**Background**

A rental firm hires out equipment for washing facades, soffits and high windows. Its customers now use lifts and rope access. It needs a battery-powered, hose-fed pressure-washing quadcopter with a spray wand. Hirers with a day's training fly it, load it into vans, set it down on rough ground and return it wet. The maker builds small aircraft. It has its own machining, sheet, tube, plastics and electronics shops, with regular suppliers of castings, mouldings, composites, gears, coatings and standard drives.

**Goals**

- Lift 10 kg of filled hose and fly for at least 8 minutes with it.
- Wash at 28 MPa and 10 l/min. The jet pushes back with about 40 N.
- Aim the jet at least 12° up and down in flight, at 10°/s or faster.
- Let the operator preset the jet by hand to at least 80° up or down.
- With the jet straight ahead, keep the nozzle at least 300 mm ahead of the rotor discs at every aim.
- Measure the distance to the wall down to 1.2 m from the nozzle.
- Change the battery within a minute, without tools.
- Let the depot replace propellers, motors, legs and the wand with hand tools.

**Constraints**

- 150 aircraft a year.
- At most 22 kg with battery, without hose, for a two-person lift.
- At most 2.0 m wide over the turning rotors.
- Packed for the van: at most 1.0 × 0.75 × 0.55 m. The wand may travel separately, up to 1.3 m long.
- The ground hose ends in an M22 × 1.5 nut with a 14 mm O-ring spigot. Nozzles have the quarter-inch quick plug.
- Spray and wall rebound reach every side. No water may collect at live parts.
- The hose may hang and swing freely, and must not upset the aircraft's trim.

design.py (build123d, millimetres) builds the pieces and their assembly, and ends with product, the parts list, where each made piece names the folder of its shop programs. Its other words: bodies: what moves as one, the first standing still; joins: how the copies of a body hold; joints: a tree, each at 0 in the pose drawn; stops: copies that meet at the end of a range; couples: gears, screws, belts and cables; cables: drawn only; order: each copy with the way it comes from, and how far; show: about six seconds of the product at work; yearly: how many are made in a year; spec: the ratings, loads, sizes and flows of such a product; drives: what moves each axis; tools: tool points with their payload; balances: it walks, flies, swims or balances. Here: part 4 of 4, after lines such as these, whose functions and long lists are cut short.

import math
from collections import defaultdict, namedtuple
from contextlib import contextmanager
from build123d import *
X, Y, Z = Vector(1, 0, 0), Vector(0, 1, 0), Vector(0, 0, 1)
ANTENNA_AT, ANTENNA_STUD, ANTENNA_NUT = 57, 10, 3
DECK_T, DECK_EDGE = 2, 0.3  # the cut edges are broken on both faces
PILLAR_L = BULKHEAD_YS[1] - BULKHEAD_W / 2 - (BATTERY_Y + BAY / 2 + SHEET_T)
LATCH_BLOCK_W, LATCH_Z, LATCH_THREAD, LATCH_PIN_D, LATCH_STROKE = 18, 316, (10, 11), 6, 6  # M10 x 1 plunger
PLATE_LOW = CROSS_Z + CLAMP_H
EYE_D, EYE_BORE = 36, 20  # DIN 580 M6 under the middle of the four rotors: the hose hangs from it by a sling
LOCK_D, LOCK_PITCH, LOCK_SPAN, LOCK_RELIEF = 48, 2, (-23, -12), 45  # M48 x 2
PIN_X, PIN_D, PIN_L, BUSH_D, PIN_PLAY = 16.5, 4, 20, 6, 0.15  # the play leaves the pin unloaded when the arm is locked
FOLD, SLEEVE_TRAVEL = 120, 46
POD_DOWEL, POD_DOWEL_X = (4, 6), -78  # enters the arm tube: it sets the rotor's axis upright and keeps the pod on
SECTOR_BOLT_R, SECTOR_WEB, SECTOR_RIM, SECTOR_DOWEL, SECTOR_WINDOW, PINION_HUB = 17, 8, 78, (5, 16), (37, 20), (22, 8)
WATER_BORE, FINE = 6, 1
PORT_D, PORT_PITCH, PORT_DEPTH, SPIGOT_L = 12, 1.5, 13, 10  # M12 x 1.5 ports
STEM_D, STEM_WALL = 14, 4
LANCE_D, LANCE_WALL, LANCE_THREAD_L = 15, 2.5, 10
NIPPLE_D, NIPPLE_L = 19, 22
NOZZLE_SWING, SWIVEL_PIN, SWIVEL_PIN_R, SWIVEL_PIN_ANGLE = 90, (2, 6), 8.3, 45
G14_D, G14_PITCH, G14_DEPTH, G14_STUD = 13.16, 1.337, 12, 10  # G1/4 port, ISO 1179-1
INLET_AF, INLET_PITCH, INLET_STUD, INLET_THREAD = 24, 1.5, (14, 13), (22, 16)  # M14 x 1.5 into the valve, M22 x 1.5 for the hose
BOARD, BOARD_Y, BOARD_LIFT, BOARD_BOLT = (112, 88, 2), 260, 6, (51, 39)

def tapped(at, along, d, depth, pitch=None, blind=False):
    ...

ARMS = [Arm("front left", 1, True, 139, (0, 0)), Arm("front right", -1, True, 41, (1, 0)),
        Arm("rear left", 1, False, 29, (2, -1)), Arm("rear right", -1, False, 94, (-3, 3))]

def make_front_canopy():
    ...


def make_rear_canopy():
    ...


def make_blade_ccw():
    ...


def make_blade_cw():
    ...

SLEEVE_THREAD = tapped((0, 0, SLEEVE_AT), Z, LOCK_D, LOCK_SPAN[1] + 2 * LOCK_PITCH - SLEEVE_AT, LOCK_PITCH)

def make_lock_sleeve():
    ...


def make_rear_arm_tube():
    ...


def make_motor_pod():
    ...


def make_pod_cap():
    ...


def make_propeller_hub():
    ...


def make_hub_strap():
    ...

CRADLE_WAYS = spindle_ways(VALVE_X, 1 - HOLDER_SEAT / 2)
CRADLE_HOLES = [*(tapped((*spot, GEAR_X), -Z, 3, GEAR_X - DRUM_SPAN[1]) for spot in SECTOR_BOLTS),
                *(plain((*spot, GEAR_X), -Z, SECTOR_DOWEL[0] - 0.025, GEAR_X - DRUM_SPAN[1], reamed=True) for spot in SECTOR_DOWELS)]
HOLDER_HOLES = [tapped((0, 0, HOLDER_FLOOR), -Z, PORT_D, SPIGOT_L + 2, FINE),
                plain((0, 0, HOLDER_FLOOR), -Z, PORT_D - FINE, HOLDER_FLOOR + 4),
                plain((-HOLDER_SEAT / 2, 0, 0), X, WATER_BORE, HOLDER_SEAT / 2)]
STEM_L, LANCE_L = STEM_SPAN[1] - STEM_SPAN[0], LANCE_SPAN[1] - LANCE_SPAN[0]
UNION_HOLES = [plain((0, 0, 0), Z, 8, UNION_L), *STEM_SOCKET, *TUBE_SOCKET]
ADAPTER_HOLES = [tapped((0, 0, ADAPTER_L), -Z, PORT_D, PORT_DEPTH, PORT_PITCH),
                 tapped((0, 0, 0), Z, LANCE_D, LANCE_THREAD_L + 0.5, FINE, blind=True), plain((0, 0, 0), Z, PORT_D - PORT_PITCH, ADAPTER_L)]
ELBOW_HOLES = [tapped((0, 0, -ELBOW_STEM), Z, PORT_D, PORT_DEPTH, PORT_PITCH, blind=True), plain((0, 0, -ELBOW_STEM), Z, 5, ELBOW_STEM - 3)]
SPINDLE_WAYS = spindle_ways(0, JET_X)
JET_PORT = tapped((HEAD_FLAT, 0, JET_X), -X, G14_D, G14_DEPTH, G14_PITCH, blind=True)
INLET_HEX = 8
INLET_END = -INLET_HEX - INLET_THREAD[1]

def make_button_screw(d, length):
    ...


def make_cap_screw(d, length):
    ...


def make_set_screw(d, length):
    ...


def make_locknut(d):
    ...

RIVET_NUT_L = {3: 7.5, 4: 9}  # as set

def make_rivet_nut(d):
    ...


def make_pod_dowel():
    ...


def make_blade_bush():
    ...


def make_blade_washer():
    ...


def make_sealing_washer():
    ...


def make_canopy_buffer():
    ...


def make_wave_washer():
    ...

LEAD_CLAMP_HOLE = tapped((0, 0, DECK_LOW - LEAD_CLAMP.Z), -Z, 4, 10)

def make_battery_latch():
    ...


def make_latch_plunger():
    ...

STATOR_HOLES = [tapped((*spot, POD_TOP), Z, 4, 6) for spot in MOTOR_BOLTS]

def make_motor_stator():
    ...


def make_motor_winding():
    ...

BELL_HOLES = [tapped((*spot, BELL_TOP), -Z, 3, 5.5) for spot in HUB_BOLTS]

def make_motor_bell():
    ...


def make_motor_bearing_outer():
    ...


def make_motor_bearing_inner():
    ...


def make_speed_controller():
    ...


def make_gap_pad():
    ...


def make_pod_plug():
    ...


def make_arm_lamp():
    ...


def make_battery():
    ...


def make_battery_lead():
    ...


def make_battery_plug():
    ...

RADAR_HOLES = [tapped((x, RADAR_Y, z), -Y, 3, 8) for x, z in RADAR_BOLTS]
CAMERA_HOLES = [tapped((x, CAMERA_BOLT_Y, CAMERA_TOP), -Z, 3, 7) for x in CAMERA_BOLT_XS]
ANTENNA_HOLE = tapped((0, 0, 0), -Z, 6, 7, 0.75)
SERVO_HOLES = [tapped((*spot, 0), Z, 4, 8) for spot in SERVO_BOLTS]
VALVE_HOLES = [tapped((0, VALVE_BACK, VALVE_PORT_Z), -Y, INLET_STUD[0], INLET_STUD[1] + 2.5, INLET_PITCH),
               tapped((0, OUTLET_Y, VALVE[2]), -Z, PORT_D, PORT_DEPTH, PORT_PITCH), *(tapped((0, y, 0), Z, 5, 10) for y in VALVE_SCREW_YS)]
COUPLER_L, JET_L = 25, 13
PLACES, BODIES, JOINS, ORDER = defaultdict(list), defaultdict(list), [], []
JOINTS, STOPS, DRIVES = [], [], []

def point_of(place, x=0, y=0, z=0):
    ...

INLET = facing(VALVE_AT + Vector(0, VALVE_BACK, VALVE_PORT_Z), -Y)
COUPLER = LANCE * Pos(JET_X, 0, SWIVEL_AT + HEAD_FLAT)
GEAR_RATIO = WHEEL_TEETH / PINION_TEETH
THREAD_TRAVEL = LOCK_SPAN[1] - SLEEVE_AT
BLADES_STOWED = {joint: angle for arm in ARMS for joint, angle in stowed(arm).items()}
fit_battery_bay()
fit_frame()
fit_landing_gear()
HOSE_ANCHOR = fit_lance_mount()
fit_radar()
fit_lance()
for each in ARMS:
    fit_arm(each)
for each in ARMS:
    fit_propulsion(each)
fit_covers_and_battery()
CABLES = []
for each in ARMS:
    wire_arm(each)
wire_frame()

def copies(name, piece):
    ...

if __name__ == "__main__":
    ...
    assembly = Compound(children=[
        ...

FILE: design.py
        *copies("Lock sleeve", make_lock_sleeve()),  # Lock sleeve
        *copies("Rear arm tube", make_rear_arm_tube()),  # Rear arm tube
        *copies("Motor pod", make_motor_pod()),  # Motor pod
        *copies("Pod dowel", make_pod_dowel()),  # Pod dowel
        *copies("Pod plug", make_pod_plug()),  # Pod plug
        *copies("Gap pad", make_gap_pad()),  # Gap pad
        *copies("Speed controller", make_speed_controller()),  # Speed controller
        *copies("Arm lamp", make_arm_lamp()),  # Arm lamp
        *copies("Motor stator", make_motor_stator()),  # Motor stator
        *copies("Motor bell", make_motor_bell()),  # Motor bell
        *copies("Motor winding", make_motor_winding()),  # Motor winding
        *copies("Motor bearing outer", make_motor_bearing_outer()),  # Motor bearing outer
        *copies("Motor bearing inner", make_motor_bearing_inner()),  # Motor bearing inner
        *copies("Pod cap", make_pod_cap()),  # Pod cap
        *copies("Propeller hub", make_propeller_hub()),  # Propeller hub
        *copies("Blade bush", make_blade_bush()),  # Blade bush
        *copies("Wave washer", make_wave_washer()),  # Wave washer
        *copies("Blade washer", make_blade_washer()),  # Blade washer
        *copies("Blade CW", make_blade_cw()),  # Blade CW
        *copies("Hub strap", make_hub_strap()),  # Hub strap
        *copies("Blade CCW", make_blade_ccw()),  # Blade CCW
        *copies("Canopy buffer", make_canopy_buffer()),  # Canopy buffer
        *copies("Front canopy", make_front_canopy()),  # Front canopy
        *copies("Sealing washer", make_sealing_washer()),  # Sealing washer
        *copies("Rear canopy", make_rear_canopy()),  # Rear canopy
        *copies("Battery", make_battery()),  # Battery
        *copies("Battery lead", make_battery_lead()),  # Battery lead
        *copies("Battery plug", make_battery_plug()),  # Battery plug
        *copies("Battery latch", make_battery_latch()),  # Battery latch
        *copies("Latch plunger", make_latch_plunger()),  # Latch plunger
        *copies("Button screw M3x10", make_button_screw(3, 10)),  # Button screw M3x10
        *copies("Button screw M3x12", make_button_screw(3, 12)),  # Button screw M3x12
        *copies("Button screw M3x35", make_button_screw(3, 35)),  # Button screw M3x35
        *copies("Button screw M3x8", make_button_screw(3, 8)),  # Button screw M3x8
        *copies("Button screw M4x10", make_button_screw(4, 10)),  # Button screw M4x10
        *copies("Button screw M4x16", make_button_screw(4, 16)),  # Button screw M4x16
        *copies("Button screw M4x30", make_button_screw(4, 30)),  # Button screw M4x30
        *copies("Button screw M5x12", make_button_screw(5, 12)),  # Button screw M5x12
        *copies("Button screw M5x20", make_button_screw(5, 20)),  # Button screw M5x20
        *copies("Button screw M5x50", make_button_screw(5, 50)),  # Button screw M5x50
        *copies("Button screw M6x50", make_button_screw(6, 50)),  # Button screw M6x50
        *copies("Cap screw M3x16", make_cap_screw(3, 16)),  # Cap screw M3x16
        *copies("Cap screw M3x8", make_cap_screw(3, 8)),  # Cap screw M3x8
        *copies("Cap screw M4x20", make_cap_screw(4, 20)),  # Cap screw M4x20
        *copies("Cap screw M4x65", make_cap_screw(4, 65)),  # Cap screw M4x65
        *copies("Locknut M3", make_locknut(3)),  # Locknut M3
        *copies("Locknut M4", make_locknut(4)),  # Locknut M4
        *copies("Locknut M5", make_locknut(5)),  # Locknut M5
        *copies("Locknut M6", make_locknut(6)),  # Locknut M6
        *copies("Rivet nut M3", make_rivet_nut(3)),  # Rivet nut M3
        *copies("Rivet nut M4", make_rivet_nut(4)),  # Rivet nut M4
        *copies("Set screw M4x5", make_set_screw(4, 5)),  # Set screw M4x5
        *copies("Set screw M4x16", make_set_screw(4, 16)),  # Set screw M4x16
    ])

ALLOY, SHEET, BRASS, STAINLESS = "aluminium 6061-T6", "aluminium 5052-H32", "brass C360", "stainless steel 304"
ANODISED, BLACK, BLACK_PLASTIC, YELLOW = "black anodised", "#17181c paint", "#1b1c20 plastic", "#f3e412 plastic"
MOTOR = "outer-rotor brushless motor 8130, 36 slots, 42 poles, 120 rpm/V, 44.4 V, 65 A, 4 N m continuous, on two sealed 6901 bearings"
PACK = "lithium battery 12S 44.4 V 16 Ah with protection board, fuse, thermistor, switch, handle, key rib, 6 AWG lead and anti-spark plug"
WATER_VALVE = "high-pressure plug valve DN6 with servo motor, hard-anodised body, stainless plug, 35 MPa, 12 V 5 W"
FPV = "camera 1280 x 720 with two lamps, 12 V 9 W"
PITCH_SERVO = "sealed servo gear motor 52 mm, 300:1 steel gears, keyed 12 mm shaft for 900 N radial, angle sensor, 44.4 V 36 W, 13 N m"
SEALED_BEARING = "sealed flanged stainless ball bearing F6902-2RS, 15 x 28 x 7"
PLUNGER = "spring-loaded indexing plunger M10 x 1, 6 mm pin, with rest position"
JET = "quarter-inch quick coupler G1/4 with 0 degree jet, 30 MPa"


def female(holes):
    return [{"male": False, "d": h.d, "pitch": h.pitch, "from": h.at, "to": h.at + h.along * h.depth} for h in holes if h.pitch]


def male(d, pitch, *spans):
    return [{"male": True, "d": d, "pitch": pitch, "from": [0, 0, a], "to": [0, 0, b]} for a, b in spans]


def made(material, finish, *names, **more):
    return {name: {"folder": name.lower().replace(" ", "_"), "material": material, "finish": finish, **more} for name in names}


def bought(what, finish, grams, **more):
    return {"bought": what, "finish": finish, "grams": grams, **more}


STANDARDS = {"Button": "ISO7380", "Cap": "ISO4762", "Set": "ISO4026", "Locknut": "ISO10511"}
ROTORS = [f"{arm.name} rotor" for arm in ARMS]
SPIN = 1080
SWEEPS = [{"lance pitch": 12}, {"lance pitch": -1}, {"lance pitch": -10}, {"lance pitch": -1, "water valve": 90}]

product = {
    "name": "Facade-washing quadcopter",
    "yearly": 150,
    "pieces": {
        **made(ALLOY, ANODISED, "Left rail", "Right rail", "Front stub", "Rear stub", "Front bulkhead", "Rear bulkhead", "Front upper deck",
               "Front lower deck", "Rear upper deck", "Rear lower deck", "Canopy post", "Guide collar", "Hinge cuff",
               "Leg socket", "Payload plate", "Crush sleeve", "Motor pod", "Pod cap", "Propeller hub", "Hub strap", "Valve cheek",
               "Servo cheek", "Cheek block"),
        **made("aluminium 6063-T6", ANODISED, "Skid", "Cross tube", "Payload tube", "Tube clamp", "Radar clamp"),
        **made(SHEET, ANODISED, "Battery guide", "Battery tray", "Radar bracket", "Camera bracket"),
        **made("acetal (POM)", BLACK_PLASTIC, "Bay spacer", "Latch block"),
        **made("ASA", YELLOW, "Front canopy", "Rear canopy"),
        **made("foam", "black rubber", "Front gasket", "Rear gasket", "Tail gasket"),
        **made("rubber EPDM", "black rubber", "Battery pad"),
        **made("PA6-GF30", BLACK_PLASTIC, "Tee half"),
        **made("PA6-GF30", "#39424e plastic", "Blade CW", "Blade CCW"),
        **made(ALLOY, ANODISED, "Hinge root", threads=male(LOCK_D, LOCK_PITCH, LOCK_SPAN)),
        **made(ALLOY, ANODISED, "Lock sleeve", threads=female([SLEEVE_THREAD])),
        **made("aluminium 7075-T6", ANODISED, "Pitch sector"),
        **made("alloy steel 42CrMo4", "nickel", "Pitch pinion"),
        **made("stainless steel 303", "stainless steel", "Stop post"),
        **made(BRASS, "brass", "Hose inlet",
               threads=male(INLET_STUD[0], INLET_PITCH, (3, INLET_STUD[1]))
               + male(INLET_THREAD[0], INLET_PITCH, (INLET_END, -INLET_HEX - 3))),
        **made("stainless steel 303", "stainless steel", "Swivel nipple",
               threads=male(PORT_D, PORT_PITCH, (-SPIGOT_L, -3), (NIPPLE_L + 3, NIPPLE_L + SPIGOT_L))),
        **made(STAINLESS, "stainless steel", "Lance stem",
               threads=male(PORT_D, FINE, (0, SPIGOT_L - 2)) + male(STEM_D, FINE, (STEM_L - LANCE_THREAD_L, STEM_L))),
        **made(STAINLESS, "stainless steel", "Lance tube",
               threads=male(LANCE_D, FINE, (0, LANCE_THREAD_L), (LANCE_L - LANCE_THREAD_L, LANCE_L))),
        **made(STAINLESS, "stainless steel", "Lance cradle", threads=female(CRADLE_WAYS + CRADLE_HOLES)),
        **made(STAINLESS, "stainless steel", "Lance holder", threads=female(HOLDER_HOLES)),
        **made(STAINLESS, "stainless steel", "Feed pipe"),
        **made("brass CW617N", "brass", "Lance union", threads=female(UNION_HOLES)),
        **made(BRASS, "brass", "Lance adapter", threads=female(ADAPTER_HOLES)),
        **made(BRASS, BLACK, "Feed elbow", threads=female(ELBOW_HOLES)),
        **made(BRASS, "brass", "Swivel elbow", threads=female(ELBOW_HOLES)),
        **made(BRASS, "brass", "Swivel spindle", threads=female([*SPINDLE_WAYS, JET_PORT])),
        **made(BRASS, BLACK, "Feed retainer", threads=male(6, 1, (-7, -2))),
        **made(BRASS, "brass", "Swivel retainer", threads=male(6, 1, (-7, -2))),
        **made("FR4", "green plastic", "Power board"),
        **{name: {"bought": f"{STANDARDS[name.split()[0]]} {name.split()[-1]}", "finish": "stainless steel", "material": STAINLESS}
           for name in PLACES if name.split()[0] in STANDARDS},
        "Hinge pin": bought(f"hardened stainless dowel pin ISO 8734 {PIN_D} x {PIN_L}", "stainless steel", 2,
                            material="stainless steel 420"),
        **{name: {"bought": f"ISO2338 {d}x{length}", "finish": "stainless steel"}
           for name, (d, length) in (("Sector dowel", SECTOR_DOWEL), ("Pod dowel", POD_DOWEL), ("Swivel pin", SWIVEL_PIN))},
        "Antenna nut": {"bought": "ISO4035 M6x0.75", "finish": "stainless steel"},
        "Wave washer": {"bought": "DIN137 M8", "finish": "stainless steel"},
        **{f"Rivet nut M{d}": bought(f"knurled rivet nut M{d}, small countersunk head", "stainless steel", 1, material=STAINLESS, set=True,
                                     threads=female([tapped((0, 0, -length), Z, d, length - 3)])) for d, length in RIVET_NUT_L.items()},
        "Backup ring": bought("back-up ring 9.6 x 12 x 1, 90 Shore", "black rubber", 0.1, material="rubber EPDM"),
        "Stem backup ring": bought("back-up ring 11.6 x 14 x 1, 90 Shore", "black rubber", 0.1, material="rubber EPDM"),
        "Lead clamp": bought("nylon stand-off cable clamp 14 mm, M4", BLACK_PLASTIC, 2, material="PA6", threads=female([LEAD_CLAMP_HOLE])),
        "Cable clip": bought("self-adhesive cable clip 3.5 mm", BLACK_PLASTIC, 0.3, material="PA6"),
        "Sleeve ring": {"bought": "ORING 38.5x1.5", "material": "rubber NBR"},
        "Stem seal": {"bought": "ORING 11.5x1.5", "material": "rubber EPDM"},
        "Swivel seal": {"bought": "ORING 9.5x1.5", "material": "rubber EPDM"},
        "Pitch bearing outer": bought(SEALED_BEARING, "stainless steel", 13),
        "Pitch bearing inner": bought(SEALED_BEARING, "stainless steel", 6),
        "Board standoff": {"bought": f"STANDOFF M3x{DECK_T + BOARD_LIFT}"},
        "Blind rivet": bought("countersunk blind rivet 3.2 x 8, stainless", "stainless steel", 0.6, material=STAINLESS, set=True),
        "Hinge bush": bought(f"plain bush 4 x 6 x 12, reamed to {PIN_D + PIN_PLAY} after pressing", "bronze", 1.3,
                             material="sintered bronze"),
        "Blade bush": bought("spacer sleeve 5.2 x 8 x 8", "stainless steel", 1.8, material=STAINLESS),
        "Blade washer": bought("nylon friction washer 8.2 x 22 x 0.6", BLACK_PLASTIC, 0.4, material="PA6"),
        "Sealing washer": bought("rubber washer 4 x 9 x 1", "grey rubber", 0.1, material="rubber EPDM"),
        "Canopy buffer": bought("self-adhesive rubber spacer 4 x 11 x 5.5", "black rubber", 0.6, material="rubber EPDM"),
        "Hose eye": bought("eye bolt DIN 580 M6, blackened stainless", "blackened steel", 50, material=STAINLESS,
                           threads=male(6, 1, (0, 13))),
        "Cable bush": bought("rubber cable grommet sleeve 8.8 x 10 x 9", "black rubber", 0.2, material="rubber EPDM"),
        "Grommet": bought("rubber grommet for a 22 mm hole", "black rubber", 1.2, material="rubber EPDM"),
        "Lead grommet": bought("sealing grommet for an 11 mm hole and a 7 mm lead", "black rubber", 0.6, material="rubber EPDM"),
        "Drop grommet": bought("slit sealing grommet for a 22 mm hole and four 3.5 mm leads", "black rubber", 2.5, material="rubber EPDM"),
        "Coax grommet": bought("slit sealing grommet for a 22 mm hole and two 2 mm leads", "black rubber", 2.5, material="rubber EPDM"),
        "Edge bush": bought("slit nylon cable bush with rounded lips, 9.6 x 12 x 8", BLACK_PLASTIC, 0.4, material="PA6"),
        "Gap pad": bought("self-adhesive thermal gap pad 56 x 36 x 1.2", "grey rubber", 5, material="silicone"),
        "Damping pad": bought("self-adhesive damping foam pad 34 x 34 x 3", "grey rubber", 1, material="foam"),
        "Guide pillar": bought("hexagon spacer M4 x 40, male and female", BLACK, 4, material=ALLOY,
                               threads=male(4, 0.7, (0, -8)) + female([tapped((0, 0, PILLAR_L), -Z, 4, 10)])),
        "Battery latch": bought(PLUNGER, "stainless steel", 9, material=STAINLESS,
                                threads=male(LATCH_THREAD[0], FINE, (0, -LATCH_THREAD[1]))),
        "Latch plunger": bought(PLUNGER, BLACK_PLASTIC, 10),
        "Front arm tube": bought("roll-wrapped carbon tube 35 x 32, cut and drilled to order, front", "#20232b plastic", 64,
                                 material="carbon fibre"),
        "Rear arm tube": bought("roll-wrapped carbon tube 35 x 32, cut and drilled to order, rear", "#20232b plastic", 73,
                                material="carbon fibre"),
        "Motor stator": bought(MOTOR, "#55585e paint", 490, threads=female(STATOR_HOLES)),
        "Motor winding": bought(MOTOR, "copper", 175),
        "Motor bell": bought(MOTOR, BLACK, 300, threads=female(BELL_HOLES)),
        "Motor bearing outer": bought(MOTOR, "steel", 7),
        "Motor bearing inner": bought(MOTOR, "steel", 4),
        "Speed controller": bought("potted field-oriented speed controller, 12S 44.4 V, 80 A, with phase sockets, leads and lamp output",
                                   "aluminium", 90),
        "Arm lamp": bought("sealed green LED navigation lamp, M8 stud, 12 V 1 W", "#5cf0b0 plastic", 8, threads=male(8, 1.25, (0, 8))),
        "Battery": bought(PACK, "#e4e2df plastic", 4100),
        "Battery lead": bought(PACK, BLACK_PLASTIC, 75),
        "Battery plug": bought(PACK, "#e9b93c plastic", 25),
        "Power socket": bought("anti-spark socket with flange and screw terminals, 180 A continuous, 300 A for 30 s", BLACK_PLASTIC, 45),
        "Arm plug": bought("XT90 board socket with plug, 90 A", "#e9b93c plastic", 15),
        "Pod plug": bought("keyed in-line plug and socket, two 90 A and two signal snap-in contacts", BLACK_PLASTIC, 16),
        "Signal plug": bought("sealed JST JWPF 2-way header with plug", "white plastic", 1.5),
        "Loom plug": bought("sealed JST JWPF 8-way header with plug", "white plastic", 3.5),
        "Payload plug": bought("sealed JST JWPF 6-way header with plug", "white plastic", 3),

        "Flight controller": bought("cased flight controller with gyroscopes, barometer, keyed sockets and a separate payload hub, 5 V 3 W",
                                    "#6a6e75 paint", 110),
        "Receiver": bought("radio and video link, air unit, 12 V 3 W", BLACK, 55),
        "Satellite module": bought("satellite receiver with compass, 5 V 0.5 W", BLACK_PLASTIC, 45),
        "Antenna": bought("2.4 GHz screw-on rod antenna", BLACK_PLASTIC, 12, threads=female([ANTENNA_HOLE])),
        "Antenna socket": bought("coaxial bulkhead socket, M6 x 0.75", "nickel", 3, threads=male(6, 0.75, (0, -ANTENNA_STUD))),
        "Radar": bought("24 GHz obstacle radar, 2 to 16 m, 12 V 2 W", "#23243a plastic", 90, threads=female(RADAR_HOLES)),
        "Camera": bought(FPV, BLACK, 95, threads=female(CAMERA_HOLES)),
        "Camera lamp": bought(FPV, "white plastic", 2),
        "Pitch servo": bought(PITCH_SERVO, BLACK, 680, threads=female(SERVO_HOLES)),
        "Servo shaft": bought(PITCH_SERVO, "steel", 37),
        "Valve body": bought(WATER_VALVE, "#70747e paint", 320, material=ALLOY, threads=female(VALVE_HOLES)),
        "Valve plug": bought(WATER_VALVE, "stainless steel", 42, material=STAINLESS),
        "Valve actuator": bought(WATER_VALVE, BLACK_PLASTIC, 55),
        "Actuator cap": bought(WATER_VALVE, "#1668d8 paint", 6),
        "Pipe coupling": bought("cutting-ring stud coupling ISO 8434-1, 8 L, M12 x 1.5, 31.5 MPa", "stainless steel", 38, material=STAINLESS,
                                threads=male(PORT_D, PORT_PITCH, (0, -SPIGOT_L))),
        "Quick coupler": bought(JET, "brass", 60, material=BRASS, threads=male(G14_D, G14_PITCH, (0, -G14_STUD))),
        "Jet nozzle": bought(JET, "#d81e3c plastic", 14),
    },
    "bodies": dict(BODIES),
    "joins": JOINS,
    "joints": JOINTS,
    "stops": STOPS,
    "couples": [{"follows": "pitch pinion", "drive": "lance pitch", "ratio": -GEAR_RATIO, "between": ["Pitch pinion-1", "Pitch sector-1"]}],
    "drives": DRIVES,
    "tools": [{"on": HOSE_ANCHOR, "at": [0, 0, PLATE_LOW - EYE_D], "payload_kg": 10},
              {"on": "Jet nozzle-1", "at": point_of(COUPLER, z=COUPLER_L + JET_L), "payload_kg": 0}],
    "balances": True,
    # Battery rail: 44.4 V, 88 A in loaded hover and 252 A for 10 s at peak, by 6 AWG through the 300 A anti-spark plug to the power board.
    # Flight rails: a fuse and a 12 V, 5 A converter of their own for the receiver, and from that 5 V, 1 A for flight controller and
    #   satellite module; by the loom in the left rail, with the four throttle signals. Nothing in the spray hangs on them.
    # Payload rails: 44.4 V behind a 3 A fuse for the pitch servo; a second 12 V, 5 A converter for valve, camera and radar (1.4 A),
    #   each behind its own fuse; by the loom in the right rail to the payload hub, which shares only ground and signals with the
    #   flight controller, and from there by one sheathed lead each, down through the front decks. That loom's 6-way plug has 3 A
    #   contacts: four feeds, one return for the servo (0.8 A) and one for the 12 V loads.
    # Rotors: an 80 A speed controller in each pod, fed by a 12 AWG pair from an XT90 and a signal pair from a sealed header, through
    #   a plug in the arm tube, and in braided sleeving at the fold; three phase leads to the winding, two to the lamp.
    # Receiver and satellite module: one sheathed lead each; two coaxial leads to the antennas.
    # Stop: no button, as it flies. The pilot disarms by radio, the speed controllers stop without a signal,
    #   and the plug cuts everything.
    "cables": CABLES,
    "order": ORDER,
    "show": [{"move": {"nozzle swivel": -30}, "seconds": 0.5}, {"light": True, "seconds": 0.2},
             *({"move": {**dict.fromkeys(ROTORS, SPIN * (k + 1)), **stroke}, "seconds": 1.1, "steady": True}
               for k, stroke in enumerate(SWEEPS)),
             {"move": {**BLADES_STOWED, **{rotor: SPIN * len(SWEEPS) + BLADES_STOWED[rotor] for rotor in ROTORS},
                       **{f"{arm.name} lock.turn": 360 * THREAD_TRAVEL / LOCK_PITCH for arm in ARMS},
                       **{f"{arm.name} lock.slide": THREAD_TRAVEL for arm in ARMS}}, "seconds": 0.7},
             {"move": {f"{arm.name} lock.slide": SLEEVE_TRAVEL for arm in ARMS}, "seconds": 0.3},
             {"move": {f"{arm.name} fold": FOLD for arm in ARMS}, "seconds": 1.2}],
    "spec": {
        "grams": 22000,
        "volts": 44.4,
        "mates": [["Hose inlet-1", "M22x1.5"]],  # faces aft: the ground hose runs back under the battery and loops down to the eye
        "loads": [{"on": HOSE_ANCHOR, "newtons": 100, "way": [0, 0, -1]}, {"on": "Jet nozzle-1", "newtons": 40, "way": [0, 1, 0]},
                  {"on": "Jet nozzle-1", "newtons": 40, "way": [0, 0, -1]}, {"in": "Lance tube-1", "bar": 280}],
        "flows": [{"of": "water", "bar": 280, "in": point_of(INLET, z=INLET_END + 2), "out": point_of(COUPLER, z=COUPLER_L),
                   "open": {"water valve": 0}, "shut": {"water valve": 90}, "bore": 0.9}],
    },
}
